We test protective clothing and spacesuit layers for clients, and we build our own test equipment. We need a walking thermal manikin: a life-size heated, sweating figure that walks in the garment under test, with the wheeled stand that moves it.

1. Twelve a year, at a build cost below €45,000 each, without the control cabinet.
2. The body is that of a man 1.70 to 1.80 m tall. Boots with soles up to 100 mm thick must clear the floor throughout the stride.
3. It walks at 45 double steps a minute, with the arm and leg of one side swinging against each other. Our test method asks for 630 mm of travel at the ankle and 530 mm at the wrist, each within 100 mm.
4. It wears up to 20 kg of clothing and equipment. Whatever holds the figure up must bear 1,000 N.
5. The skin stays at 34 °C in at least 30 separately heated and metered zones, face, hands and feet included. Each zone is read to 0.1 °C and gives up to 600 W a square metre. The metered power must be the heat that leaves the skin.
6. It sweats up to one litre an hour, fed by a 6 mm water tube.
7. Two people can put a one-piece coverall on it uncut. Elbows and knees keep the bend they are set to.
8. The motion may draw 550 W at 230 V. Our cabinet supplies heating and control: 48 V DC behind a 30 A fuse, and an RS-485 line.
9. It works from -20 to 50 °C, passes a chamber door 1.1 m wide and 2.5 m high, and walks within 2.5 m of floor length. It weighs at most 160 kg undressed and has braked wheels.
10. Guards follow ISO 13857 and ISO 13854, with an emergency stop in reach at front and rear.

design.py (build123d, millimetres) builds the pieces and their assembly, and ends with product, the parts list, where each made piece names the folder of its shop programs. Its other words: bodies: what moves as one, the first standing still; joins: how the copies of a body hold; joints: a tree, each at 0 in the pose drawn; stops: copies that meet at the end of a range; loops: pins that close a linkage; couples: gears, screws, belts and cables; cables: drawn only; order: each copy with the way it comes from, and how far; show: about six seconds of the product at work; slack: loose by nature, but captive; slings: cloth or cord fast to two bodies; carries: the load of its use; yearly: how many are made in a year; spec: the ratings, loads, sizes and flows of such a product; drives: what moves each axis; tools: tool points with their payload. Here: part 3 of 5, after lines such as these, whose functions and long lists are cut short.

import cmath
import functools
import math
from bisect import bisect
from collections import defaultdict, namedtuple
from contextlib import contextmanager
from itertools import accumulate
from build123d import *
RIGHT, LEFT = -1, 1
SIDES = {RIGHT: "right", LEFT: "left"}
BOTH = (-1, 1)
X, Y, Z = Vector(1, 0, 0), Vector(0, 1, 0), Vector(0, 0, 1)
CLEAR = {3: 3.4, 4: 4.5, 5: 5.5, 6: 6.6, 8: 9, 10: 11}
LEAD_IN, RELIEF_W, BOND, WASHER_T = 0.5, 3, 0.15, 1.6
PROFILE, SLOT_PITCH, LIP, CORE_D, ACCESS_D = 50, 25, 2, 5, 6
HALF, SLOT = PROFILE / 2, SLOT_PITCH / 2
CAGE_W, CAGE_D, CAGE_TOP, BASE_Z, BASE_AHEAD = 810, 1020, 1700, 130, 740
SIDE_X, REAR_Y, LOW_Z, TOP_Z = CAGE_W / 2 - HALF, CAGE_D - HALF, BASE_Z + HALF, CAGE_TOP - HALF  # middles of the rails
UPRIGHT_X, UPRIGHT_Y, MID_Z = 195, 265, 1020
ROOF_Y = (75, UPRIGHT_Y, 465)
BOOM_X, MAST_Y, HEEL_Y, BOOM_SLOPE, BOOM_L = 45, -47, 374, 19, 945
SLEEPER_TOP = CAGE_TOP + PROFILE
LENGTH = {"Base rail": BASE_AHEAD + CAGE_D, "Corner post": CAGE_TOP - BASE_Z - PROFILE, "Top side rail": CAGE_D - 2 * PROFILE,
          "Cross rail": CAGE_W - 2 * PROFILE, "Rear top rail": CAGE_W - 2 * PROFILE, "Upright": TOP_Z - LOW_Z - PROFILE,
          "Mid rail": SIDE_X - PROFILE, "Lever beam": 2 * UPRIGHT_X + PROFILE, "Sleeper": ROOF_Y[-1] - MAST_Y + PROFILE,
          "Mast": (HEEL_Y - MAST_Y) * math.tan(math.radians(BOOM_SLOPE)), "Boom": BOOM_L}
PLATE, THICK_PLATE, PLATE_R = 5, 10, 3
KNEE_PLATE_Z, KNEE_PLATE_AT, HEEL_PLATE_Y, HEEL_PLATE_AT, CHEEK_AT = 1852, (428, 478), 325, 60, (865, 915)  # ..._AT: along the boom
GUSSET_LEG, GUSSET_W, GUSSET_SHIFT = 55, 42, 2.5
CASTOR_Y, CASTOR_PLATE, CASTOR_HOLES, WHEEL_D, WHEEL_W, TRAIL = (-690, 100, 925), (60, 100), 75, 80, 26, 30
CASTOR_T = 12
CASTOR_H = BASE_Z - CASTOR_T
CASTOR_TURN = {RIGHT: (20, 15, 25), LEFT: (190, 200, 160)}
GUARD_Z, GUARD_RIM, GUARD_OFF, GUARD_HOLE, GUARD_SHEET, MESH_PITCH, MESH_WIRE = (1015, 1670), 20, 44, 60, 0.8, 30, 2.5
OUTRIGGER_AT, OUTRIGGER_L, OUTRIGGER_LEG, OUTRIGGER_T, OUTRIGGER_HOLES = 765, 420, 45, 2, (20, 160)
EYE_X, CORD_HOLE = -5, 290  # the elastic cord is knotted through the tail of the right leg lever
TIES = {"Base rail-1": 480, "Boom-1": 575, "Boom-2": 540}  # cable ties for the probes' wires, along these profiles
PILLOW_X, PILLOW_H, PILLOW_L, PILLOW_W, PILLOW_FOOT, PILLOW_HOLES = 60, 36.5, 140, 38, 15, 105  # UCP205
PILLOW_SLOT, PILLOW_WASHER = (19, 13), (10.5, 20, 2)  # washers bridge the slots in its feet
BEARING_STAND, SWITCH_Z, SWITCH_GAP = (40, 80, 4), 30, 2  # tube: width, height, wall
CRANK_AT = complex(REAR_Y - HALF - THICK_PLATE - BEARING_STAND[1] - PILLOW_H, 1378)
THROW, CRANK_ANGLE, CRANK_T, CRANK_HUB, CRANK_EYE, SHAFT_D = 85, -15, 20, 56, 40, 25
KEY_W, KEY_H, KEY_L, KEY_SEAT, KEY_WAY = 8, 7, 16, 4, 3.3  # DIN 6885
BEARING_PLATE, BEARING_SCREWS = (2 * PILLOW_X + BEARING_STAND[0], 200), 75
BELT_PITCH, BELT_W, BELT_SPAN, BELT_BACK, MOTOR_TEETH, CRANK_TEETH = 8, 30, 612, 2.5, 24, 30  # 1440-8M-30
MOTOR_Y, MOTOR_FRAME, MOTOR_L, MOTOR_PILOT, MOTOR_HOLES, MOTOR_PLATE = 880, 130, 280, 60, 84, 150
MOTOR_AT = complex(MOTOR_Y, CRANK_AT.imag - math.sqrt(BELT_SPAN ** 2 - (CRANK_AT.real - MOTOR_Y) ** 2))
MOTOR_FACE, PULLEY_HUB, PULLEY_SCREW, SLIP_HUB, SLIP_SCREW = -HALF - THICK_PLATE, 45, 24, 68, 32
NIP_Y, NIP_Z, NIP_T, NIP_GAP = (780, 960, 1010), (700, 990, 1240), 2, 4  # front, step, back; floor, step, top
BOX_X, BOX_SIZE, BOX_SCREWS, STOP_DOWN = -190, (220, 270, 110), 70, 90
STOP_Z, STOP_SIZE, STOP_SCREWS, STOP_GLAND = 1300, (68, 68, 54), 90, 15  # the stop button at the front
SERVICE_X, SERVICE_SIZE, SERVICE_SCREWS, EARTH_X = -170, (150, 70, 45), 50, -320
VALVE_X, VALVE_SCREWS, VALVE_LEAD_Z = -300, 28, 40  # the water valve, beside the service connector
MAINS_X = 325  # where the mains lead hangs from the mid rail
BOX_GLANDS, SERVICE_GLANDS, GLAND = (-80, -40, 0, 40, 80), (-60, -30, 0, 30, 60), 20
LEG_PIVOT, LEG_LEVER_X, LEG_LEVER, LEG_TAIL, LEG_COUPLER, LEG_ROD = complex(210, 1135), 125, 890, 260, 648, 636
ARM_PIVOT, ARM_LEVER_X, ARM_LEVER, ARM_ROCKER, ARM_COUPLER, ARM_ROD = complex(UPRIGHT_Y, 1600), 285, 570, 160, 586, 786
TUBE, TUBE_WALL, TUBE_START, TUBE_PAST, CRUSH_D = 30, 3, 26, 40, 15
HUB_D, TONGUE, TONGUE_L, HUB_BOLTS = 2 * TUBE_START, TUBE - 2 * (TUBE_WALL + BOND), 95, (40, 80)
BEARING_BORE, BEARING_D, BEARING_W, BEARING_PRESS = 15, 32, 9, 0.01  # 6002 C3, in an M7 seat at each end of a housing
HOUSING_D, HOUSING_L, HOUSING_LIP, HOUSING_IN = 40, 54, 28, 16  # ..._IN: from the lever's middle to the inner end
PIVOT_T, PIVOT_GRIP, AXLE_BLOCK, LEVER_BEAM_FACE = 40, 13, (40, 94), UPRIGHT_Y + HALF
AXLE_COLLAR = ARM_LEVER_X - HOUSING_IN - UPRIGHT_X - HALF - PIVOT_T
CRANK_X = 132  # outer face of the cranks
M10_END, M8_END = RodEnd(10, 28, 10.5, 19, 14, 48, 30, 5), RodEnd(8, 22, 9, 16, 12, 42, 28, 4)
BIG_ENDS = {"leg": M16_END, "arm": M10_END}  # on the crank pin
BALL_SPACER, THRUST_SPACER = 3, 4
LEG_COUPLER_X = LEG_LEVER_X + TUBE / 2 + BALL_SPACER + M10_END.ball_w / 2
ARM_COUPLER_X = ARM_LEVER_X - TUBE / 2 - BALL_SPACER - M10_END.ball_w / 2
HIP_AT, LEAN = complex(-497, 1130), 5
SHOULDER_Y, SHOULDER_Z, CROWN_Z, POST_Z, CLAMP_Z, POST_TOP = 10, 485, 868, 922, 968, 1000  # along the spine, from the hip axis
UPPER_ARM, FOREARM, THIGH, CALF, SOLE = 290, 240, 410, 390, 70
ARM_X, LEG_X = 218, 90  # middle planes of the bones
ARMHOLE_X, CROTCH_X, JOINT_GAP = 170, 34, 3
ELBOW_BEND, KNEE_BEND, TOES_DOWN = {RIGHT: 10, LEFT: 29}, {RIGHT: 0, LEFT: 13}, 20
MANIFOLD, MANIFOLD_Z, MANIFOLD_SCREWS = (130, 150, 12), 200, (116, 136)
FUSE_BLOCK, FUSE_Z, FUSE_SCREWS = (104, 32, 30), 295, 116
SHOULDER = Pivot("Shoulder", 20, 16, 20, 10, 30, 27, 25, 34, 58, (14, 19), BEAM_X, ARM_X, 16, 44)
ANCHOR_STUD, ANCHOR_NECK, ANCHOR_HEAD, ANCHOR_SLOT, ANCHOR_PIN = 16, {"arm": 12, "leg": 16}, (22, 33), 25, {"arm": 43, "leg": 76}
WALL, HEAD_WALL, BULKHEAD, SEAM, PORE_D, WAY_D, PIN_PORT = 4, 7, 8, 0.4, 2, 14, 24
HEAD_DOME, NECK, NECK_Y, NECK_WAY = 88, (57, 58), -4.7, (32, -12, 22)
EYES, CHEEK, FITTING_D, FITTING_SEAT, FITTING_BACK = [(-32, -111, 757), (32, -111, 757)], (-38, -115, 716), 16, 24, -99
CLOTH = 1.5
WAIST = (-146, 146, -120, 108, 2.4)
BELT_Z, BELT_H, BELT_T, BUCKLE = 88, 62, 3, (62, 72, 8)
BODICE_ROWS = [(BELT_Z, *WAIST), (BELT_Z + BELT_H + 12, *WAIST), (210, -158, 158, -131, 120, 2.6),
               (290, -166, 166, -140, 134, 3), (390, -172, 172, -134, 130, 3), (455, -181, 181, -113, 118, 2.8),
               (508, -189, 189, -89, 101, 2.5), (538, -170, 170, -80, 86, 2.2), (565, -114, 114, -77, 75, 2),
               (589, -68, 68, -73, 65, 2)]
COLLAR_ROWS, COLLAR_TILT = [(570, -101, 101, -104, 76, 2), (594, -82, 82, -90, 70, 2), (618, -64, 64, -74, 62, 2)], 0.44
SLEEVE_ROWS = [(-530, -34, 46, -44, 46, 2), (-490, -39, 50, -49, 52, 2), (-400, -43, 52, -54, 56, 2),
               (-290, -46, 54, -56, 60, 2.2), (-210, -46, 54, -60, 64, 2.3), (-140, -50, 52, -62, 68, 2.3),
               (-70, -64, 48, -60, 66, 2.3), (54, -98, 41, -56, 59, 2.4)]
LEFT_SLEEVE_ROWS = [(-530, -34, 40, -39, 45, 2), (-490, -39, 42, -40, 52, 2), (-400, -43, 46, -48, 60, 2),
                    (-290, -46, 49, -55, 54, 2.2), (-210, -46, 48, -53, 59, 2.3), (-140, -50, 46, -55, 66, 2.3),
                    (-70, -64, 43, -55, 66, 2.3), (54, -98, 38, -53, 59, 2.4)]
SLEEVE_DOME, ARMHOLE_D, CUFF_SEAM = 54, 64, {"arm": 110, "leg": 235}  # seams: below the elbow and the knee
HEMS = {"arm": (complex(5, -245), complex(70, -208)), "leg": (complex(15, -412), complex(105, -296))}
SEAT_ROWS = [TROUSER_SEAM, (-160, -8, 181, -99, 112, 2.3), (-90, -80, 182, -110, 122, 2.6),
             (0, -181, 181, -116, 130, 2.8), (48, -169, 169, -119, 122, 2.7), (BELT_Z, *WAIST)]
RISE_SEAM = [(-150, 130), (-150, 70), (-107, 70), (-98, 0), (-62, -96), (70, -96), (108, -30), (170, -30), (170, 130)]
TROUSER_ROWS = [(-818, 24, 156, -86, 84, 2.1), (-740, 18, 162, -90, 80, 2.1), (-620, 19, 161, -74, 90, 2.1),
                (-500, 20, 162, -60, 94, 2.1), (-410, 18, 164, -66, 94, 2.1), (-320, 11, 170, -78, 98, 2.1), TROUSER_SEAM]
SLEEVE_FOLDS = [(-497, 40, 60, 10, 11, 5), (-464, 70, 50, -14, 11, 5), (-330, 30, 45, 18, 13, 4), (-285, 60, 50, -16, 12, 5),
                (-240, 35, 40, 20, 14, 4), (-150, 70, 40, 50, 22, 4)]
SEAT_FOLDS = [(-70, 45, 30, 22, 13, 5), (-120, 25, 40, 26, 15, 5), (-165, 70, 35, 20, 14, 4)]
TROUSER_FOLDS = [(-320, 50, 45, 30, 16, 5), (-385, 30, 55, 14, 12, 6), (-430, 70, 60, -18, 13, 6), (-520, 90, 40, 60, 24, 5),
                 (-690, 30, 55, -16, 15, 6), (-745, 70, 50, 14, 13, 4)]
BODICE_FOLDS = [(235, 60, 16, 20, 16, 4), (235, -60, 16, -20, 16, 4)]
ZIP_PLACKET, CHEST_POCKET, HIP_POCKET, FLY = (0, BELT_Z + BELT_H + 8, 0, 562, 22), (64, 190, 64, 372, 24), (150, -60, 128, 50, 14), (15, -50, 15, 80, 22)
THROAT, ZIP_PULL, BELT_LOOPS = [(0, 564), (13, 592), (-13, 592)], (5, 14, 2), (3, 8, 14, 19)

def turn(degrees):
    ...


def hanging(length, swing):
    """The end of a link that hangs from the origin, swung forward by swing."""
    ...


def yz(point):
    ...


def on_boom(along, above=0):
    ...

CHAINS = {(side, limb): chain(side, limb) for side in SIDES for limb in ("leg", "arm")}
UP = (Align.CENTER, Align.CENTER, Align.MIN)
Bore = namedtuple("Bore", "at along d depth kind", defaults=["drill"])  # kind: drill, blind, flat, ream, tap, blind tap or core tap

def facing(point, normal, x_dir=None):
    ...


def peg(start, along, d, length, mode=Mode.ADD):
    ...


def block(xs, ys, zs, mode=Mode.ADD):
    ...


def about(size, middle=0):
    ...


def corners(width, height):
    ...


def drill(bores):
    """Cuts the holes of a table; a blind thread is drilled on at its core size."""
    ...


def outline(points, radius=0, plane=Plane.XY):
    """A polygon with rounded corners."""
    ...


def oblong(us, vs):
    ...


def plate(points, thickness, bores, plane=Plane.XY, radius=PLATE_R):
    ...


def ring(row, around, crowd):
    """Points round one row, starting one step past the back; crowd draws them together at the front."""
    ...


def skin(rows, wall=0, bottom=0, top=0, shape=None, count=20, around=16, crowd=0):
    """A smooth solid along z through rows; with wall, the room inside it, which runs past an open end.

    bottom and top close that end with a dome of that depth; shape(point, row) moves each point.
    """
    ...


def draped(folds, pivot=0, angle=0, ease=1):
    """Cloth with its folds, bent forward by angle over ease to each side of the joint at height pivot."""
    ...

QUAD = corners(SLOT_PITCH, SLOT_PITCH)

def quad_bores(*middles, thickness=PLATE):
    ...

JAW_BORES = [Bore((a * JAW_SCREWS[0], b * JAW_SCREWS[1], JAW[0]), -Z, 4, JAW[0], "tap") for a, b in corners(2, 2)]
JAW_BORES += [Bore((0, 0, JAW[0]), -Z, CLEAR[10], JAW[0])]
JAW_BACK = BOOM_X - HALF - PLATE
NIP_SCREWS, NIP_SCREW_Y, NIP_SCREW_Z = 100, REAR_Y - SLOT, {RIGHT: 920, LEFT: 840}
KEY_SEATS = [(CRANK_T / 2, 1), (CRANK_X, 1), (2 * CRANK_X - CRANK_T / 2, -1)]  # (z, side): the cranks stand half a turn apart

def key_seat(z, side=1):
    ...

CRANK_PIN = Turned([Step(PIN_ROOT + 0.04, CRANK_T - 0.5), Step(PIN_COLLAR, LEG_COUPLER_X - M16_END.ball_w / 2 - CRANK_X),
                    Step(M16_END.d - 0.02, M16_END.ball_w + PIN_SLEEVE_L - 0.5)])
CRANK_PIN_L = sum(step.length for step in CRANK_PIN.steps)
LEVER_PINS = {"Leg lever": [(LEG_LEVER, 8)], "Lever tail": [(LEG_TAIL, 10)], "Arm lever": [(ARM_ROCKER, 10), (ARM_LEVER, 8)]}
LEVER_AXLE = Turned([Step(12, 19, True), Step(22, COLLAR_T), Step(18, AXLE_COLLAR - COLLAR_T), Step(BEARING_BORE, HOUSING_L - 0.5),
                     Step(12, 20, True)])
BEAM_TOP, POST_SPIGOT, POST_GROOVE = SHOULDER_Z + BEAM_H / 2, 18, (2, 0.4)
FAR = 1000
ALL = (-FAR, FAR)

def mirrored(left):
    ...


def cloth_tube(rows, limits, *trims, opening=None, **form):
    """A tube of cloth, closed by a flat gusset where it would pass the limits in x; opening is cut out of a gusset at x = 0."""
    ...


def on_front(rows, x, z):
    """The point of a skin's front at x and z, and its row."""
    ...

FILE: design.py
def welt(rows, strip, shape=lambda p, row: p, sunk=0.4):
    """A strip that is sewn on the front of a panel."""
    x0, z0, x1, z1, width = strip
    wires, count = [], math.ceil((z1 - z0) / 20)
    for k in range(count + 1):
        a, b = (shape(*on_front(rows, x, z0 + (z1 - z0) * k / count)) for x in about(width, x0 + (x1 - x0) * k / count))
        out = (b - a).cross(Z).normalized()
        wires.append(Wire.make_polygon([a - out * sunk, b - out * sunk, b + out * 1.5 * CLOTH, a + out * 1.5 * CLOTH]))
    return Solid.make_loft(wires)


def make_bodice():
    with BuildPart() as collar:
        add(skin(COLLAR_ROWS, count=5, shape=lambda p, row: p + Z * COLLAR_TILT * p.Y))
        extrude(outline([(-8, 604), (-12, 580), (-56, 515), (56, 515), (12, 580), (8, 604)], plane=Plane.XZ), 200, mode=Mode.SUBTRACT)
    with BuildPart() as piece:
        add(cloth_tube(BODICE_ROWS, about(2 * ARMHOLE_X - SEAM), collar.part, shape=draped(BODICE_FOLDS), count=26, around=32))
        extrude(outline(THROAT, plane=Plane.XZ), 200, mode=Mode.SUBTRACT)
        with BuildSketch(Plane((0, NECK_Y, BEAM_TOP))):
            Ellipse(*(r + 4 for r in NECK))
        extrude(amount=200, mode=Mode.SUBTRACT)
        peg((-200, SHOULDER_Y, SHOULDER_Z), X, ARMHOLE_D, 400, Mode.SUBTRACT)
    return piece.part


@functools.cache
def whole_sleeve(bend):
    rows, shape = LEFT_SLEEVE_ROWS if bend == ELBOW_BEND[LEFT] else SLEEVE_ROWS, draped(SLEEVE_FOLDS, -UPPER_ARM, bend, 70)
    with BuildPart() as cloth:
        add(cloth_tube(rows, (ARMHOLE_X - ARM_X, FAR), top=SLEEVE_DOME, shape=shape, count=50, around=16, crowd=0.3))
        peg((0, 0, 0), -X, SHOULDER.hub - 1, 100, Mode.SUBTRACT)
    return cloth.part


@functools.cache
def whole_trouser_leg(bend):
    return cloth_tube(TROUSER_ROWS, ALL, shape=draped(TROUSER_FOLDS, -THIGH, bend, 80), count=46, around=16)


def cloth_panel(side, limb, keep):
    """What lies above or below the seam of a cuff."""
    whole, joint, bend = (whole_sleeve, UPPER_ARM, ELBOW_BEND[side]) if limb == "arm" else (whole_trouser_leg, THIGH, -KNEE_BEND[side])
    with BuildPart() as piece:
        add(whole(bend))
        split(bisect_by=Plane((0, *yz(hanging(joint, 0) + hanging(CUFF_SEAM[limb], bend))), z_dir=(0, *yz(hanging(-1, bend)))), keep=keep)
        if keep == Keep.BOTTOM:
            low, high = (hanging(joint, 0) + p * turn(-bend) for p in HEMS[limb])
            split(bisect_by=Plane((0, *yz(low)), z_dir=(0, *yz(1j * (high - low)))))
    return piece.part if side == LEFT else mirrored(piece.part)


def make_sleeve(side):
    return cloth_panel(side, "arm", Keep.TOP)


def make_sleeve_cuff(side):
    return cloth_panel(side, "arm", Keep.BOTTOM)


def make_trouser_top(side):
    shape = draped(SEAT_FOLDS, 0, CHAINS[side, "leg"].upper + LEAN, BELT_Z)
    strips = [welt(SEAT_ROWS, strip, shape, 3 * CLOTH) for strip in (HIP_POCKET, FLY)[:1 + (side == LEFT)]]
    cloth = cloth_tube(SEAT_ROWS, (0, FAR), *strips, opening=RISE_SEAM, shape=shape, count=26, around=24)
    return cloth if side == LEFT else mirrored(cloth)


def make_trouser_leg(side):
    return cloth_panel(side, "leg", Keep.TOP)


def make_trouser_cuff(side):
    return cloth_panel(side, "leg", Keep.BOTTOM)


def make_waist_belt():
    def girth(grow):
        x0, x1, y0, y1, n = WAIST
        return Face(Wire([Edge.make_spline(ring((BELT_Z, x0 - grow, x1 + grow, y0 - grow, y1 + grow, n), 24, 0), periodic=True)]))

    with BuildPart() as piece:
        extrude(girth(BELT_T), BELT_H, dir=Z)
        for point in (ring((BELT_Z + BELT_H / 2, *WAIST), 24, 0)[k] for k in BELT_LOOPS):
            with Locations(facing(point, (point.X / WAIST[1] ** 2, point.Y / WAIST[3] ** 2, 0), Z)):
                Box(BELT_H + 4, 14, 4 * BELT_T)
        extrude(girth(SEAM), 2 * BELT_H, both=True, mode=Mode.SUBTRACT)
    return piece.part


def zip_pull():
    wide, long, thick = ZIP_PULL
    return plate(oblong(about(wide), (-long, 0)), thick, [Bore((0, wide / 2 - long, 0), Z, wide / 2, thick)], radius=2)


def make_buckle():
    width, height, thickness = BUCKLE
    with BuildPart() as piece:
        extrude(outline(oblong(about(width), about(height)), 4), thickness)
        chamfer(piece.edges().group_by(Axis.Z)[-1], 2)
        for x in about(width - 20):
            block(about(2, x), ALL, (thickness - 1.5, thickness), Mode.SUBTRACT)
        for s in BOTH:
            block(about(width - 10), (s * BELT_H / 2, s * (BELT_H / 2 + 1.5)), (-1.2, 0))
    return piece.part


# ================================================================ standard parts and bought units
CAP_HEAD = {3: 5.5, 4: 7, 5: 8.5, 6: 10, 8: 13, 10: 16}
BUTTON_HEAD = {5: 9.5, 6: 10.5, 8: 14}
NUT_FLATS = {6: 10, 8: 13, 10: 16, 12: 18, 16: 24, 20: 30}
LOCK_NUT = {6: (5.2, 7), 8: (6.8, 9.2), 10: (8.4, 11.4), 12: (10.8, 14.4)}


def hexagon(flats, z, height, mode=Mode.ADD):
    extrude(outline([yz(flats / math.sqrt(3) * turn(60 * k)) for k in range(6)], plane=Plane.XY.offset(z)), height, mode=mode)


def spun(points, socket=0):
    """A round part from its (radius, z) points, with a hexagon socket in its top."""
    with BuildPart() as piece:
        revolve(outline(points, plane=Plane.XZ), Axis.Z)
        if socket:
            hexagon(socket, max(z for _, z in points), -0.55 * socket, Mode.SUBTRACT)
    return piece.part


def shank(d, length):
    return [(0, -length), (d / 2 - 0.5, -length), (d / 2, 0.5 - length), (d / 2, 0)]


def cap_screw(d, length):
    return spun([*shank(d, length), (CAP_HEAD[d] / 2, 0), (CAP_HEAD[d] / 2, d), (0, d)], 0.8 * d)


def button_screw(d, length):
    r, h = BUTTON_HEAD[d] / 2, 0.55 * d
    return spun([*shank(d, length), (r, 0), (0.9 * r, 0.4 * h), (0.45 * r, h), (0, h)], 0.6 * d)


def set_screw(d, length):
    return spun([*shank(d, length), (0, 0)], d / 2)


def tapping_screw(length):
    return spun([(0, -length), (0.3, -length), (1.45, 2.3 - length), (1.45, 0), (2.75, 0), (2.75, 1.4), (1.8, 2.4), (0, 2.4)])


def shoulder_tip(hinge):
    return -hinge.shank - round(1.6 * hinge.thread)


def shoulder_screw(hinge):
    r, thread, head = hinge.pin / 2 - 0.025, hinge.thread / 2, hinge.pin / 2 + 3
    return spun([(0, shoulder_tip(hinge)), (thread, shoulder_tip(hinge)), (thread, -hinge.shank), (r, -hinge.shank), (r, 0), (head, 0),
                 (head, hinge.pin - 3), (0, hinge.pin - 3)], hinge.pin / 2)


def nut(d, height, collar=0):
    with BuildPart() as piece:
        hexagon(NUT_FLATS[d], 0, height)
        if collar:
            Cylinder(0.45 * NUT_FLATS[d], collar, align=UP)
        Hole(d / 2)
    return piece.part


def wing_nut():
    with BuildPart() as piece:
        add(spun([(0, 0), (6, 0), (4.8, 7.8), (0, 7.8)]))
        for s in BOTH:
            extrude(outline([(3.5 * s, 1.5), (11 * s, 7), (15 * s, 13.8), (10 * s, 15.6), (3.5 * s, 7)], plane=Plane.XZ), 1.2, both=True)
        Hole(3)
    return piece.part


def disc_spring(hinge):
    bore, d, t, fitted = hinge.spring
    return spun([(d / 2, 0), (d / 2, t), (bore / 2, fitted), (bore / 2, fitted - t)])


def spring_pin(d, length):
    # As it sits, closed, in its hole; it is 0.5 larger when free
    return spun([(0.3 * d, 0), (0.4 * d, 0), (d / 2, 0.1 * d), (d / 2, length - 0.1 * d), (0.4 * d, length), (0.3 * d, length)])


SLOT_NUT = (10, 3.5)


def slot_nut(holes):
    bores = [Bore((x, 0, 0), -Z, 6, SLOT_NUT[1]) for x in holes]
    return plate(oblong((holes[0] - 9, holes[-1] + 9), about(SLOT_NUT[0])), -SLOT_NUT[1], bores, radius=0)


def gusset():
    leg, t = GUSSET_LEG, PLATE
    with BuildPart() as piece:
        extrude(outline([(0, 0), (leg, 0), (leg, t), (t, leg), (0, leg)]), GUSSET_W / 2, both=True)
        extrude(outline([(t, t), (leg - t, t), (t, leg - t)]), GUSSET_W / 2, both=True, mode=Mode.SUBTRACT)
        for along, out, middle in ((X, Y, HALF), (Y, X, HALF + GUSSET_SHIFT)):
            seats = [along * (middle + u) + out * t + Z * v for u, v in QUAD]
            drill([*(Bore(p, -out, CLEAR[6], t) for p in seats), *(Bore(p, out, 11.5 + out.X / 2, leg) for p in seats)])
    return piece.part


RACE_H, AXLE_Z = 8, WHEEL_D / 2 - CASTOR_H


def castor_stem():
    return spun([(0, CASTOR_T), (6, CASTOR_T), (6, 0), (20, 0), (28, -4), (28, -RACE_H), (0, -RACE_H)])

def castor_fork(braked):
    cheek_view = [(-24, -20), (-20, -50), (0, -78), (TRAIL + 2, AXLE_Z - 14), (TRAIL + 14, AXLE_Z), (24, -20)]
    with BuildPart() as piece:
        extrude(outline(cheek_view, 6, Plane.YZ), WHEEL_W / 2 + 6, both=True)
        if braked:
            pedal = [(20, -24), (56, -26), (78, -44), (100, -34), (102, -39), (82, -52), (88, -72), (80, -74), (68, -52), (48, -37), (20, -34)]
            extrude(outline(pedal, 1, Plane.YZ), WHEEL_W / 2 + 4, both=True)
        peg((-WHEEL_W / 2 - 2, TRAIL, AXLE_Z), X, WHEEL_D + 10, WHEEL_W + 4, Mode.SUBTRACT)
        peg((0, 0, -RACE_H), -Z, 60, 14)
        peg((-WHEEL_W / 2 - 10, TRAIL, AXLE_Z), X, 12, WHEEL_W + 20)
    return piece.part


def castor_wheel():
    r, w = WHEEL_D / 2, WHEEL_W / 2
    half = [(6.1, w + 1.8), (11, w + 1.8), (12, w - 4), (r - 14, w - 4), (r - 12, w), (r - 5, w), (r - 1, w - 4), (r, w - 9)]
    return spun(half + [(a, -b) for a, b in half[::-1]])


GUARD_SCREWS = [(s * (SIDE_X + SLOT), z) for s in BOTH for z in (GUARD_Z[0] + GUARD_HOLE, GUARD_Z[1] - GUARD_HOLE)]


def mesh_guard():
    """Sheet returns close its top and its sides against the cage."""
    wide, high, middle = CAGE_W - 2 * GUARD_RIM, GUARD_Z[1] - GUARD_Z[0] - 2 * GUARD_RIM, sum(GUARD_Z) / 2
    columns, rows = round(wide / MESH_PITCH), round(high / MESH_PITCH)
    opening = Wire.make_rect(wide / columns - MESH_WIRE, high / rows - MESH_WIRE)
    grid = Face(Wire.make_rect(wide, high), [place * opening for place in GridLocations(wide / columns, high / rows, columns, rows)])
    with BuildPart() as piece:
        block(about(CAGE_W), GUARD_Z, (0, GUARD_RIM))
        block(about(wide), about(high, middle), (0, GUARD_RIM), Mode.SUBTRACT)
        block(about(CAGE_W), GUARD_Z, (-GUARD_OFF, 0))
        block(about(CAGE_W - 2 * GUARD_SHEET), (GUARD_Z[0], GUARD_Z[1] - GUARD_SHEET), (-GUARD_OFF, 0), Mode.SUBTRACT)
        drill([Bore((*p, 0), Z, 7.5, GUARD_RIM) for p in GUARD_SCREWS])
        extrude(Pos(0, middle, GUARD_RIM / 2) * grid, MESH_WIRE, dir=Z)
    return piece.part


def keyed_bore(length):
    peg((0, 0, -length), Z, SHAFT_D, 2 * length, Mode.SUBTRACT)
    block((0, SHAFT_D / 2 + KEY_WAY), about(KEY_W), about(2 * length), Mode.SUBTRACT)


def pulley_r(teeth):
    return teeth * BELT_PITCH / math.tau - 0.7


def pulley(teeth, slips=False):
    r, w, screw = pulley_r(teeth), BELT_W / 2 + 2, SLIP_SCREW if slips else PULLEY_SCREW
    with BuildPart() as piece:
        Cylinder(r, 2 * w)
        with PolarLocations(r - 1, teeth):
            Cylinder(2.4, 2 * w, mode=Mode.SUBTRACT)
        for s in BOTH:
            peg((0, 0, s * w), Z * s, 2 * r + 6, 1.5)
        peg((0, 0, w), Z, PULLEY_HUB, screw + 6 - w)
        if slips:
            Cylinder(SLIP_HUB / 2, 2 * (w + 9))
            hexagon(55, -w - 9, -10)
        keyed_bore(2 * BELT_W)
        peg((0, 0, screw), -X, 6, PULLEY_HUB, Mode.SUBTRACT)
    return piece.part


def toothed_belt():
    # Drawn without its teeth
    up = (CRANK_AT - MOTOR_AT) / BELT_SPAN
    flank = turn(math.degrees(math.acos((pulley_r(MOTOR_TEETH) - pulley_r(CRANK_TEETH)) / BELT_SPAN)))
    with BuildPart() as piece:
        with BuildSketch(Plane.YZ):
            for back, mode in ((BELT_BACK, Mode.ADD), (0, Mode.SUBTRACT)):
                large, small = up * (pulley_r(CRANK_TEETH) + back), up * (pulley_r(MOTOR_TEETH) + back)
                with BuildLine():
                    top = ThreePointArc(*(yz(CRANK_AT + large * f) for f in (1 / flank, 1, flank)))
                    bottom = ThreePointArc(*(yz(MOTOR_AT + small * f) for f in (flank, -1, 1 / flank)))
                    Line(top @ 1, bottom @ 0)
                    Line(bottom @ 1, top @ 0)
                make_face(mode=mode)
        extrude(amount=BELT_W / 2, both=True)
    return piece.part


def parallel_key():
    with BuildPart() as piece:
        with BuildSketch():
            SlotOverall(KEY_L, KEY_W)
        extrude(amount=KEY_H)
    return piece.part


def gearmotor():
    with BuildPart() as piece:
        extrude(outline(oblong(about(MOTOR_FRAME), about(MOTOR_FRAME)), 16), -90)
        peg((0, 0, -90), -Z, MOTOR_FRAME - 14, MOTOR_L - 90)
        with Locations((0, 0, -160)), PolarLocations(MOTOR_FRAME / 2 - 7, 20, 9):
            Box(12, 3, 120)
        peg((0, 0, -MOTOR_L), Z, MOTOR_FRAME, 52)
        block(about(70), (-MOTOR_FRAME / 2 - 30, -40), (-190, -110))
        peg((0, 0, 0), Z, MOTOR_PILOT, 4)
        drill([Bore((*p, 0), -Z, 8, 16) for p in corners(MOTOR_HOLES, MOTOR_HOLES)] + [Bore((0, 0, 4), -Z, SHAFT_D + 0.2, 34)])
    return piece.part


def gearmotor_shaft():
    with BuildPart() as piece:
        peg((0, 0, -29.8), Z, SHAFT_D - 0.02, 60 - MOTOR_FACE)
        add(key_seat(-MOTOR_FACE) * parallel_key(), mode=Mode.SUBTRACT)
    return piece.part


PILLOW_RING = (36, 14.3, 19.8)  # diameter, reach inward and outward
RING_SCREWS = [Pos(0, 0, PILLOW_RING[2] - 4) * Rot(0, 0, angle) for angle in (-60, 60)]


def pillow_block():
    with BuildPart() as piece:
        extrude(outline(oblong(about(PILLOW_W), about(PILLOW_L)), 6), PILLOW_FOOT)
        extrude(outline([(-40, PILLOW_FOOT), (40, PILLOW_FOOT), (33, PILLOW_H), (-33, PILLOW_H)], plane=Plane.YZ), 11, both=True)
        peg((-12, 0, PILLOW_H), X, 68, 24)
        drill([Bore((-PILLOW_W, 0, PILLOW_H), X, PILLOW_RING[0] + 0.1, 2 * PILLOW_W)])
        with BuildSketch():
            with GridLocations(0, PILLOW_HOLES, 1, 2):
                SlotOverall(*PILLOW_SLOT, rotation=90)
        extrude(amount=PILLOW_FOOT, mode=Mode.SUBTRACT)
    return piece.part


def pillow_ring():
    d, inward, outward = PILLOW_RING
    with BuildPart() as piece:
        peg((0, 0, -inward), Z, d, inward + outward)
        drill([Bore((0, 0, -inward), Z, SHAFT_D, inward + outward), *(Bore(p.position, heading(p, X), 6, d) for p in RING_SCREWS)])
    return piece.part


def rod_end_body(end):
    with BuildPart() as piece:
        Cylinder(end.head / 2, end.width)
        peg((0, 0, 0), X, end.d, end.reach)
        Sphere(end.ball / 2 + 0.05, mode=Mode.SUBTRACT)
    return piece.part


def rod_end_ball(end):
    with BuildPart() as piece:
        Sphere(end.ball / 2)
        Box(end.head, end.head, end.ball_w, mode=Mode.INTERSECT)
        Hole(end.d / 2 + 0.02)
    return piece.part


RING_WIRE = 1.2


def lock_pin():
    r, grip = M8_END.d / 2 - 0.02, ANCHOR_HEAD[0]
    groove = [(r, -grip - RING_WIRE), (r - RING_WIRE / 2, -grip - RING_WIRE), (r - RING_WIRE / 2, -grip), (r, -grip)]
    return spun([*shank(2 * r, grip + 6)[:3], *groove, (r, 0), (5.5, 0), (5.5, 2), (3.5, 4), (3.5, 9), (6, 11), (6, 14), (0, 14)])


def pin_clip():
    # Its split is left out
    with BuildPart() as piece:
        Torus(M8_END.d / 2, RING_WIRE / 2)
        with BuildSketch(Plane.XY.offset(-0.4)):
            with Locations((M8_END.d / 2 + 7.1, 0)):
                Circle(7)
                Circle(5.8, mode=Mode.SUBTRACT)
        extrude(amount=0.8)
    return piece.part


SWITCH_TIP, SWITCH_THREAD, SWITCH_TAIL = -22, 24, 37


def inductive_switch():
    return spun([(0, SWITCH_TIP), (6, SWITCH_TIP), (6, SWITCH_THREAD), (4, SWITCH_THREAD), (4, SWITCH_TAIL), (0, SWITCH_TAIL)])


def drive_box():
    """Hangs by its flange; z points away from the cage."""
    wide, high, deep = BOX_SIZE
    with BuildPart() as piece:
        extrude(outline(oblong(about(wide), (-high - HALF - 5, -HALF - 5)), 8), deep)
        chamfer(piece.edges().group_by(Axis.Z)[-1], 3)
        block(about(wide - 20), (-PROFILE, HALF), (0, PLATE))
        drill([*quad_bores((-BOX_SCREWS, 0), (BOX_SCREWS, 0)), Bore((0, -STOP_DOWN, deep), -Z, 22, 40)])
        for x in BOX_GLANDS:
            peg((x, -high - HALF - 5, deep / 2), -Y, GLAND, GLAND)
    return piece.part


def stop_box():
    wide, high, deep = STOP_SIZE
    with BuildPart() as piece:
        extrude(outline(oblong(about(wide), about(high)), 6), deep)
        chamfer(piece.edges().group_by(Axis.Z)[-1], 2)
        block(about(PROFILE), about(STOP_SCREWS + 20), (0, PLATE))
        drill([*(Bore((-SLOT, y, 0), Z, CLEAR[6], PLATE) for y in about(STOP_SCREWS)), Bore((0, 0, deep), -Z, 22, 40)])
        peg((STOP_GLAND, high / 2, deep / 2), Y, GLAND, GLAND)
        block(about(wide - 8), about(high - 8), (PLATE, deep - 12), Mode.SUBTRACT)
        drill([Bore((STOP_GLAND, 0, deep / 2), Y, 7, high)])
    return piece.part


def service_box():
    """The control cabinet plugs into the two sockets of its lid."""
    wide, high, deep = SERVICE_SIZE
    with BuildPart() as piece:
        extrude(outline(oblong(about(wide), (-high - HALF - 5, -HALF - 5)), 6), deep)
        block(about(wide - 20), (-PROFILE, 0), (0, PLATE))
        drill([Bore((x, -SLOT, 0), Z, CLEAR[6], PLATE) for x in about(2 * SERVICE_SCREWS)])
        for x in SERVICE_GLANDS:
            peg((x, -high - HALF - 5, deep / 2), -Y, GLAND, GLAND)
        for x in about(wide / 2):
            peg((x, -high / 2 - HALF - 5, deep), Z, 28, 12)
            peg((x, -high / 2 - HALF - 5, deep), Z, 23, 12, Mode.SUBTRACT)
    return piece.part


def water_valve():
    """Closes without power. The 6 mm tube enters at its back and leaves at its front."""
    with BuildPart() as piece:
        block(about(2 * VALVE_SCREWS + 20), about(24), (0, PLATE))
        block(about(30), about(24), (0, 24))
        block(about(26), about(24), (24, 56))
        for s in BOTH:
            peg((0, 12 * s, 14), Y * s, 12, 12)
        drill([*(Bore((x, 0, 0), Z, CLEAR[6], PLATE) for x in about(2 * VALVE_SCREWS)),
               *(Bore((0, 24 * s, 14), Y * -s, 6, 15) for s in BOTH)])
    return piece.part


def mains_plug():
    with BuildPart() as piece:
        add(spun([(0, 0), (6, 0), (8, 22), (PLUG_R, 34), (PLUG_R, 56), (0, 56)]))
        with Locations((0, 0, 56)), PolarLocations(9, 3):
            Box(6.3, 1.5, 18, align=UP)
    return piece.part


def stop_button():
    return spun([(0, -30), (11, -30), (11, 0), (15, 0), (15, 10), (10, 10), (10, 18), (20, 18), (20, 25), (14, 30), (0, 31)])


def eye_bolt():
    with BuildPart() as piece:
        add(spun([*shank(6, 7), (9, 0), (7, 6), (0, 6)]))
        with Locations((0, 0, 17)):
            Torus(12, 3, rotation=(90, 0, 90))
    return piece.part


CLAMP_STUD = 55


def clamp_lever():
    with BuildPart() as piece:
        add(spun([*shank(10, CLAMP_STUD), (9, 0), (9, 6), (13, 8), (13, 24), (10, 28), (0, 28)]))
        extrude(outline([(0, 9), (74, 2), (78, 28), (0, 26)], 6, Plane.XZ), 11, both=True)
    return piece.part


def star_knob():
    with BuildPart() as piece:
        add(spun([(5, 0), (13, 0), (14, 12), (30, 17), (32, 24), (29, 32), (0, 34), (0, 22), (5, 22)]))
        with PolarLocations(38, 7, 20):
            Cylinder(10, 40, align=UP, mode=Mode.SUBTRACT)
    return piece.part


FITTING_THREAD, PLUG_L, PLUG_R = 20, 62, 18
COUPLINGS = {"Power": 16, "Data": 12}  # the eyes' plugs have different threads, so that neither enters the other's socket


def face_socket(kind):
    r, nose = FITTING_D / 2, COUPLINGS[kind] / 2
    return spun([(0, -FITTING_THREAD), (r, -FITTING_THREAD), (r, 0), (11.5, 0), (11.5, 3), (nose, 3), (nose, 12), (0, 12)])


def face_plug(kind):
    r = COUPLINGS[kind] / 2
    return spun([(0, 12), (r, 12), (r, 4), (10.5, 4), (10.5, 17), (8.5, 19), (8.5, 30), (9.5, 30), (9.5, 37), (7, 39), (5.5, PLUG_L), (0, PLUG_L)])


def water_coupling():
    r = FITTING_D / 2
    with BuildPart() as piece:
        add(spun([(0, -FITTING_THREAD), (r, -FITTING_THREAD), (r, 5), (9.5, 5), (9.5, 14), (8, 16), (0, 16)]))
        hexagon(20, 0, 5)
        drill([Bore((0, 0, 16), -Z, 8, 12), Bore((0, 0, 16), -Z, 4, 40)])
    return piece.part


def valve_manifold():
    wide, high, base = MANIFOLD
    with BuildPart() as piece:
        block(about(wide), about(high), (0, base))
        with Locations((0, 0, base)), GridLocations(17, 22, 6, 6):
            Box(12, 18, 32, align=UP)
        drill([Bore((*p, 0), Z, 5, base) for p in corners(*MANIFOLD_SCREWS)])
    return piece.part


def fuse_block():
    wide, high, deep = FUSE_BLOCK
    with BuildPart() as piece:
        extrude(outline(oblong(about(wide), about(high)), 4), deep)
        block(about(FUSE_SCREWS + 12), about(22), (0, 5))
        drill([Bore((x, 0, 0), Z, 5, 5) for x in about(FUSE_SCREWS)])
    return piece.part


def cable_bush(pivot):
    """It lines the mouth of a stub, where the harness twists."""
    r = pivot.bore / 2
    return spun([(r - 0.5, -8), (r, -8), (r, 0), (r + 2, 0), (r + 2, 1), (r + 0.3, 1), (r - 0.5, -0.5)])


def cable_tie():
    with BuildPart() as piece:
        extrude(outline(oblong(about(PROFILE + 2.6), about(PROFILE + 2.6)), 2.8), 2.4, both=True)
        block((HALF, HALF + 6), (HALF - 10, HALF - 3), about(8))
        block((HALF, HALF + 28), (HALF - 7, HALF - 5.7), about(4.8))
        extrude(outline(oblong(about(PROFILE), about(PROFILE)), 1.5), 4, both=True, mode=Mode.SUBTRACT)
    return piece.part


def air_probe():
    return spun([(0, 0), (3, 0), (7, -5), (7, -32), (2, -36), (2, -85), (0, -86)])


def wind_probe():
    with BuildPart() as piece:
        add(spun([(0, 0), (3, 0), (3, -20), (5, -20), (5, -110), (4, -110), (4, -135), (6, -137), (6, -160), (0, -160)]))
        peg((0, -6, -151), Y, 6, 12, Mode.SUBTRACT)
    return piece.part


# ================================================================ where each copy goes, and in which order
PLACES, BODIES, JOINS, HOLDS, STOPS, RAILS = defaultdict(list), defaultdict(list), [], {}, {}, {}
ORDER = []
BENCHES = [(ORDER, "stand")]  # the open lists of steps, each with the body that it builds


def heading(place, local=Z):
    return (place * Pos(local)).position - place.position


def step(names, way, travel, **words):
    steps = BENCHES[-1][0]
    steps.append({"put": names, **(words or ({"from": [round(v, 4) for v in way], "travel": travel} if steps else {}))})


def copy_of(piece, place, body=None):
    PLACES[piece].append(place)
    name = f"{piece}-{len(PLACES[piece])}"
    BODIES[body or BENCHES[-1][1]].append(name)
    return name


def fit(piece, *places, way=Z, travel=30, body=None, join=None, **words):
    """One step: copies of a piece come in from way, an axis of their own. Gives the first copy's name."""
    names = [copy_of(piece, place, body) for place in places]
    step(names, heading(places[0], way), travel, **words)
    JOINS.extend([name, *join] for name in names if join)
    return names[0]


@contextmanager
def aside(name, way=None, travel=0, body=None, **words):
    """A group that is built on the bench, and then comes in from way."""
    steps = []
    BENCHES.append((steps, body or BENCHES[-1][1]))
    yield steps
    BENCHES.pop()
    step([f"@{name}"], way, travel, **words)
    BENCHES[-1][0].insert(-1, {"group": name, "steps": steps})


def rail(piece, start, along, way=Z, travel=60, end_screws=False):
    """A profile; the slot nuts that later screws need are slid into it on the bench."""
    place = facing(start, along, Y if along == X else X)
    with aside(f"{piece.lower()} {len(PLACES[piece]) + 1}", way, travel) as steps:
        name = fit(piece, place)
        for z, out in ((-LIP, -Z), (LENGTH[piece] + LIP, Z)) if end_screws else ():
            fit("Screw M6x16", *(place * facing((u, v, z), out) for u, v in QUAD))
    RAILS[name] = (Vector(start), Vector(along), steps)
    return name


SCREW_FOR_GRIP = {0: "Eye bolt", OUTRIGGER_T: "Screw M6x8", PLATE: "Screw M6x12", THICK_PLATE: "Screw M6x16", CASTOR_T: "Screw M6x18",
                  PIVOT_GRIP: "Screw M6x20", AXLE_BLOCK[1]: "Cap screw M6x100", GUARD_OFF + GUARD_RIM: "Cap screw M6x70",
                  NIP_T + WASHER_T: "Screw M6x10", NIP_T + THICK_PLATE + WASHER_T: "Screw M6x20"}


def slot_screws(member, points, out, grip=PLATE, quads=True):
    """Screws into slot nuts at these points of a profile's face: four round each point, or one on it."""
    start, along, steps = RAILS[member]
    nuts = [Vector(p) + out.cross(along) * SLOT * s for p in points for s in (BOTH if quads else [0])]
    names = [copy_of("Double slot nut" if quads else "Slot nut", facing(p - out * LIP, out, along)) for p in nuts]
    for name, p in zip(names, nuts):
        steps.append({"put": [name], "from": [round(-v, 6) for v in along], "travel": round((p - start).dot(along)) + PROFILE})
    steps[1:] = sorted(steps[1:], key=lambda s: -s["travel"])
    screws = [facing(p + along * SLOT * s + out * grip, out, along) for p in nuts for s in (BOTH if quads else [0])]
    fit(SCREW_FOR_GRIP[grip], *screws, travel=grip + GUSSET_LEG + 10)


def brace(corner, first, first_way, second, second_way):
    """A gusset in the corner of two profiles, whose faces run from it these ways."""
    corner = Vector(corner)
    fit("Gusset", facing(corner, first_way.cross(second_way), first_way), way=(X + Y).normalized())
    slot_screws(first, [corner + first_way * HALF], second_way)
    slot_screws(second, [corner + second_way * (HALF + GUSSET_SHIFT)], first_way)


def splice(middle, along, *members, out=-Y):
    """A joining plate across two or three profiles."""
    fit("Joining plate" if len(members) == 2 else "Long joining plate", facing(middle, out, along), travel=10)
    for k, member in enumerate(members):
        slot_screws(member, [Vector(middle) + along * PROFILE * (k - (len(members) - 1) / 2)], out)


def abreast(side, x, point=0j, toward=1 + 0j):
    """A place at x on one side, with its z outward and its x along toward in the side view."""
    return facing((side * x, *yz(point)), X * side, (0, *yz(toward)))


def side_plate(side, x, thickness=PLATE):
    """The place of a plate that is drawn in the side view, and lies outward of x."""
    return Location(Plane.YZ.offset(min(side * x, side * (x + thickness))))


def lift(z):
    return Pos(0, 0, z)


FLIP = Rot(180, 0, 0)
CASTORS = {f"{SIDES[side]} {name} castor": Pos(side * SIDE_X, y, CASTOR_H) * Rot(0, 0, 180 + angle)
           for side in SIDES for name, y, angle in zip(("front", "middle", "rear"), CASTOR_Y, CASTOR_TURN[side])}


def build_cage():
    inner, deck, ceiling = SIDE_X - HALF, LOW_Z + HALF, TOP_Z - HALF
    base = {s: rail("Base rail", (s * SIDE_X, -BASE_AHEAD, LOW_Z), Y) for s in SIDES}
    low = {y: rail("Cross rail", (-inner, y, LOW_Z), X, Y, CAGE_D - y + PROFILE, True) for y in (UPRIGHT_Y, REAR_Y)}
    for name, place in CASTORS.items():
        x, y, _ = place.position
        fit("Castor plate", Pos(place.position), way=-Z)
        slot_screws(base[round(x / SIDE_X)], [(x + u, y + v, BASE_Z) for u, v in corners(SLOT_PITCH, CASTOR_HOLES)], -Z, CASTOR_T, False)
        kind = "Braked castor" if "front" in name else "Castor"
        step([copy_of(f"{kind} stem", place), copy_of(f"{kind} fork", place, name),
              copy_of(f"{kind} wheel", place * facing((0, TRAIL, AXLE_Z), X), f"{name} wheel")], -Z, 20)
    post = {(s, y): rail("Corner post", (s * SIDE_X, y, deck), Z) for s in SIDES for y in (HALF, REAR_Y)}
    spots = {RIGHT: (-UPRIGHT_X, UPRIGHT_Y), LEFT: (UPRIGHT_X, UPRIGHT_Y), "rear": (0, REAR_Y)}
    upright = {key: rail("Upright", (*spot, deck), Z) for key, spot in spots.items()}
    mid = {s: rail("Mid rail", (min(s * HALF, s * inner), REAR_Y, MID_Z), X, Y) for s in SIDES}
    with aside("roof", Z, 60):
        top = {s: rail("Top side rail", (s * SIDE_X, PROFILE, TOP_Z), Y) for s in SIDES}
        roof = {y: rail("Cross rail", (-inner, y, TOP_Z), X, -Y, y, True) for y in ROOF_Y[::-1]}
    roof[REAR_Y] = rail("Rear top rail", (-inner, REAR_Y, TOP_Z), X)
    for (s, y), member in post.items():
        inward = Y if y == HALF else -Y
        brace((s * SIDE_X, y + inward.Y * HALF, deck), base[s], inward, member, Z)
        brace((s * SIDE_X, y + inward.Y * HALF, ceiling), top[s], inward, member, -Z)
    for key, (x, y) in spots.items():
        splice((x, y - HALF, deck), Z, low[y], upright[key])
        splice((x, y - HALF, ceiling), Z, upright[key], roof[y])
    splice((0, REAR_Y - HALF, MID_Z), X, mid[RIGHT], upright["rear"], mid[LEFT])
    beam = rail("Lever beam", (-UPRIGHT_X - HALF, LEVER_BEAM_FACE + HALF, LEG_PIVOT.imag), X, Y)
    for s in SIDES:
        brace((s * UPRIGHT_X, LEVER_BEAM_FACE, LEG_PIVOT.imag - HALF), beam, Y, upright[s], -Z)
        brace((s * inner, REAR_Y, ceiling), roof[REAR_Y], X * -s, post[s, REAR_Y], -Z)
        splice((s * inner, REAR_Y - HALF, MID_Z), X * s, mid[s], post[s, REAR_Y])
    return post, upright, beam, mid, roof


TORSO = Pos(0, *yz(HIP_AT)) * Rot(LEAN, 0, 0)
BOOM_WAY = Vector(0, *yz(on_boom(1) - on_boom(0)))
OUTRIGGER = facing((BOOM_X + HALF, *yz(on_boom(OUTRIGGER_AT + OUTRIGGER_L))), X, -BOOM_WAY)
EYE = facing((EYE_X, ROOF_Y[-1] + SLOT, TOP_Z - HALF), -Z, X)


def build_boom(roof):
    outer = BOOM_X + HALF
    for s in SIDES:
        out, face = X * s, lambda *points: [(s * outer, *yz(p)) for p in points]
        sleeper = rail("Sleeper", (s * BOOM_X, MAST_Y - HALF, CAGE_TOP + HALF), Y)
        for y in ROOF_Y[::2]:
            brace((s * outer, y, CAGE_TOP), sleeper, Z, roof[y], out)
        mast = rail("Mast", (s * BOOM_X, MAST_Y, SLEEPER_TOP), Z)
        splice((s * outer, MAST_Y, SLEEPER_TOP), Z, sleeper, mast, out=out)
        with aside(f"{SIDES[s]} boom", Z, 60):
            boom = rail("Boom", (s * BOOM_X, *yz(on_boom(0))), BOOM_WAY)
            fit("Hanger cheek", side_plate(s, JAW_BACK), way=Z * -s)
            slot_screws(boom, [(s * (BOOM_X - HALF), *yz(on_boom(at))) for at in CHEEK_AT], -out)
            jaw = TORSO * abreast(s, JAW_BACK, CLAMP_Z * 1j) * FLIP
            fit("Clamp jaw", jaw)
            fit("Cap screw M4x12", *(jaw * facing((*b.at[:2], -PLATE), -Z) for b in JAW_BORES[:4]))
        fit("Mast plate", side_plate(s, outer), way=Z * s)
        slot_screws(mast, face(complex(MAST_Y, KNEE_PLATE_Z)), out)
        slot_screws(boom, face(*map(on_boom, KNEE_PLATE_AT)), out)
        fit("Heel plate", side_plate(s, outer), way=Z * s)
        slot_screws(sleeper, face(complex(HEEL_PLATE_Y, CAGE_TOP + HALF)), out)
        slot_screws(boom, face(on_boom(HEEL_PLATE_AT)), out)
    slot_screws(roof[ROOF_Y[-1]], [EYE.position], -Z, 0, False)
    return boom


# Each probe hangs by its lead.
PROBES = {"upper air probe": ("Air probe", Pos(100, -758, 2098) * Rot(-15, 0, 0)),
          "wind probe": ("Wind probe", Pos(100, -708, 2102) * Rot(-8, 0, 0)), "lower air probe": ("Air probe", Pos(-452, 40, 124))}


def build_outrigger(boom):
    fit("Outrigger", OUTRIGGER)
    slot_screws(boom, [(BOOM_X + HALF, *yz(on_boom(OUTRIGGER_AT + x, SLOT))) for x in OUTRIGGER_HOLES], X, OUTRIGGER_T, False)
    for name, (piece, place) in PROBES.items():
        fit(piece, place, way=-Y, body=name)
    for member, distance in TIES.items():
        start, along, _ = RAILS[member]
        fit("Cable tie", facing(start + along * distance, along, X * start.X), join=(member, "tie"), in_place="tied")


BEARING_FACE = facing((0, REAR_Y - HALF, CRANK_AT.imag), -Y, X)
BEARING_STANDS = {s: BEARING_FACE * facing((s * PILLOW_X, 0, THICK_PLATE + BEARING_STAND[1] / 2), Y, X) for s in SIDES}
SWITCH = BEARING_STANDS[RIGHT] * facing((PILLOW_X - CRANK_X + CRANK_T + SWITCH_GAP - SWITCH_TIP, 0, SWITCH_Z), X)
STOP_BOX = facing((SIDE_X, 0, STOP_Z), -Y, X)
MOTOR = abreast(LEFT, MOTOR_FACE, MOTOR_AT)
DRIVE_BOX, EARTH_LUG = (facing((x, CAGE_D, z), Y, -X) for x, z in ((BOX_X, MID_Z), (EARTH_X, MID_Z - SLOT)))
SERVICE_BOX = Pos(SERVICE_X, REAR_Y, CAGE_TOP)
WATER_VALVE = Pos(VALVE_X, REAR_Y - SLOT, CAGE_TOP)
MAINS_PLUG = facing((MAINS_X, CAGE_D + 70, PLUG_R), Y)


def hub_screw(hub, z):
    fit("Set screw M6x10", hub * facing((-SHAFT_D / 2 - 10, 0, z), -X), travel=20)


def build_drive(upright):
    fit("Bearing plate", BEARING_FACE)
    slot_screws(upright, [BEARING_FACE.position + Z * z for z in about(2 * BEARING_SCREWS)], -Y, THICK_PLATE)
    wide, high, wall = BEARING_STAND
    bolts = [BEARING_FACE * Pos(*p, THICK_PLATE) for p in corners(2 * PILLOW_X, PILLOW_HOLES)]

    def nuts_inside(seat):
        for place in (b * seat for b in bolts):
            fit("Lock nut M10", place, path=[list(heading(place) * 18), [0, 0, place.position.Z - CRANK_AT.imag]])

    fit("Bearing stand", *BEARING_STANDS.values())
    fit("Inductive switch", SWITCH, way=-Z)
    fit("Switch nut", BEARING_STANDS[RIGHT] * facing((wall - wide / 2, 0, SWITCH_Z), X), path=[[25.5, 0, 0], [0, 0, PILLOW_L / 2]])
    fit("Switch nut", BEARING_STANDS[RIGHT] * facing((-wide / 2, 0, SWITCH_Z), -X), travel=35)
    fit("Cap screw M10x30", *(b * FLIP * lift(THICK_PLATE) for b in bolts), travel=60)
    nuts_inside(lift(wall))
    shaft = abreast(LEFT, -CRANK_X, CRANK_AT, turn(CRANK_ANGLE))
    with aside("crankshaft", -Y, 150, "crank"):
        fit("Crankshaft", shaft)
        fit("Key", shaft * key_seat(CRANK_X))
        fit("Crank pulley", shaft * lift(CRANK_X), travel=CRANK_X + 30)
        hub_screw(shaft * lift(CRANK_X), SLIP_SCREW)
        for s in SIDES:
            seat, ring = BEARING_FACE * Pos(s * PILLOW_X, 0, THICK_PLATE + high), abreast(s, PILLOW_X, CRANK_AT, -1 + 0j)
            step([copy_of("Pillow block", seat, "stand"), copy_of("Pillow block ring", ring)], X * s, CRANK_X)
            for screw in RING_SCREWS:
                fit("Set screw M6x6", ring * screw * facing((SHAFT_D / 2 + 6, 0, 0), X))
            fit("Key", shaft * key_seat(*KEY_SEATS[1 + s]))
            crank = abreast(s, CRANK_X - CRANK_T, CRANK_AT, -s * turn(CRANK_ANGLE))
            with aside(f"{SIDES[s]} crank", X * s, 30):
                web = fit("Crank", crank)
                fit("Crank pin", crank * Pos(THROW, 0, CRANK_T - CRANK_PIN.steps[0].length), join=(web, "press"))
            hub_screw(crank, CRANK_T / 2)
            rod_end(BIG_ENDS["leg"], big_end(s, "leg"), "crank", Z, CRANK_PIN_L, f"{SIDES[s]} leg coupler")
    fit("Washer M10", *(b * lift(high + PILLOW_FOOT) for b in bolts), travel=60)
    fit("Cap screw M10x35", *(b * lift(high + PILLOW_FOOT + PILLOW_WASHER[2]) for b in bolts), travel=60)
    nuts_inside(lift(high - wall) * FLIP)
    with aside("gearmotor", -Y, 200):
        step([copy_of("Gearmotor", MOTOR), copy_of("Gearmotor shaft", MOTOR, "motor shaft")], Z, 0)
        fit("Motor plate", MOTOR, travel=80)
        fit("Cap screw M8x20", *(MOTOR * Pos(*p, THICK_PLATE) for p in corners(MOTOR_HOLES, MOTOR_HOLES)))
        fit("Key", MOTOR * key_seat(-MOTOR_FACE), body="motor shaft")
        with aside("motor pulley", X, 60, "motor shaft"):
            fit("Motor pulley", MOTOR * lift(-MOTOR_FACE))
            hub_screw(MOTOR * lift(-MOTOR_FACE), PULLEY_SCREW)
    fit("Toothed belt", Pos(), in_place="threaded")
    slot_screws(upright, [(-HALF, REAR_Y, z) for z in about(MOTOR_PLATE - PROFILE, MOTOR_AT.imag)], -X, THICK_PLATE)
    fit("Riser", facing((HALF, NIP_SCREW_Y, NIP_SCREW_Z[LEFT]), X, Y))
    fit("Nip guard", Pos(), way=-Y, travel=NIP_Y[2] - NIP_Y[0])
    for s, grip in ((RIGHT, NIP_T), (LEFT, NIP_T + THICK_PLATE)):
        points = [Vector(s * HALF, NIP_SCREW_Y, z) for z in about(NIP_SCREWS, NIP_SCREW_Z[s])]
        fit("Large washer M6", *(facing(p + X * s * grip, X * s) for p in points), travel=10)
        slot_screws(upright, points, X * s, grip + WASHER_T, False)


def link_frame(side, x, point, swing, turned_round=False):
    """The frame of a link that hangs from a point; turned round on the right, its x points outward on both sides."""
    return Pos(side * x, *yz(point)) * Rot(-swing, 0, 0) * Rot(0, 0, 180 * (turned_round and side == RIGHT))


def through_bolts(frame, heights, grip):
    fit(f"Screw M6x{5 * math.ceil((grip + 8) / 5)}", *(frame * facing((-grip / 2, 0, z), -X) for z in heights), travel=45)
    fit("Lock nut M6", *(frame * facing((grip / 2, 0, z), X) for z in heights))


def rod_end(end, place, ball_body, way=-X, travel=30, body=None):
    """A rod end with its jam nut, screwed into the link that is being built or slid on its pin."""
    size = f"M{end.d}"
    with aside(f"rod end {size} {len(PLACES[f'Rod end {size}']) + 1}", heading(place, way), travel, body):
        step([copy_of(f"Rod end {size}", place), copy_of(f"Rod end ball {size}", place, ball_body)], Z, 0)
        fit(f"Jam nut {size}", place * facing((end.seat - end.nut, 0, 0), X, Y))


LEVERS = {"leg": (LEG_PIVOT, LEG_LEVER_X, LEG_COUPLER_X, LEG_COUPLER), "arm": (ARM_PIVOT, ARM_LEVER_X, ARM_COUPLER_X, ARM_COUPLER)}


def build_lever(side, limb):
    pivot, x, _, _ = LEVERS[limb]
    name, kind, link, out = f"{SIDES[side]} {limb}", limb.capitalize(), CHAINS[side, limb], X * side
    frame = link_frame(side, x, pivot, link.lever, True)
    inner = abreast(side, x - HOUSING_IN, pivot)
    face = inner * lift(HOUSING_L)
    fit("Lever axle", inner * lift(-AXLE_COLLAR - LEVER_AXLE.steps[0].length))
    to_plumb = {"at": [0, *yz(pivot)], "axis": [1, 0, 0], "angle": round(link.lever)}
    with aside(f"{name} lever", body=f"{name} lever", turn=to_plumb, path=[[side * CAGE_W / 4, 0, 0]]):
        hub = fit(f"{kind} lever hub", frame)
        housing = fit("Bearing housing", face * FLIP, way=-Z, travel=40, join=(hub, "glue"))
        for seat, way in ((inner, -out), (face * lift(-BEARING_W), out)):
            rings = [copy_of("Bearing outer ring", seat), copy_of("Bearing inner ring", seat, "stand")]
            step(rings, way, 30)
            JOINS.append([rings[0], housing, "press"])
            if seat is inner:
                fit("Bearing spacer", inner * lift(BEARING_W), travel=HOUSING_L, body="stand")
        for tube, place in [(f"{kind} lever", frame), *([("Lever tail", frame * FLIP)] if limb == "leg" else [])]:
            arm = fit(tube, place, way=-Z, travel=TONGUE_L, join=(hub, "glue"))
            for z, bolt in LEVER_PINS[tube]:
                fit(f"Crush sleeve M{bolt}", place * facing((-TUBE / 2, 0, -z), X), travel=TUBE + 5, join=(arm, "press"))
            through_bolts(place * Rot(0, 0, 180 * (limb == "leg")), [-z for z in HUB_BOLTS], TUBE)
    fit("Thrust spacer", face)
    fit("Lock nut M12", face * lift(THRUST_SPACER))


def rocker_pin(side, limb):
    """The place in a lever's tube where its coupler is pinned; z points to the coupler."""
    _, x, coupler_x, _ = LEVERS[limb]
    return abreast(side, x, CHAINS[side, limb].rocker_pin) * (Pos() if coupler_x > x else FLIP)


def big_end(side, limb):
    link = CHAINS[side, limb]
    return abreast(side, LEVERS[limb][2], link.crank_pin, link.rocker_pin - link.crank_pin)


def build_coupler(side, limb):
    """A leg's coupler is screwed on to its big end, which is on the crank pin by then."""
    name, place = f"{SIDES[side]} {limb}", big_end(side, limb)
    with aside(f"{name} coupler", heading(place, X) if limb == "leg" else Z, 40, f"{name} coupler"):
        fit(f"{limb.capitalize()} coupler", place * facing((BIG_ENDS[limb].seat, 0, 0), X))
        if limb == "arm":
            rod_end(BIG_ENDS[limb], place, "crank")
        rod_end(M10_END, place * Pos(LEVERS[limb][3], 0, 0) * Rot(0, 0, 180), f"{name} lever")
        if limb == "leg":
            coupler_bolt(side, limb)
    if limb == "arm":
        coupler_bolt(side, limb)


def coupler_bolt(side, limb):
    seat = rocker_pin(side, limb) * lift(TUBE / 2 + BALL_SPACER + M10_END.ball_w)
    fit("Cap screw M10x60", seat, travel=62, body=f"{SIDES[side]} {limb} lever")
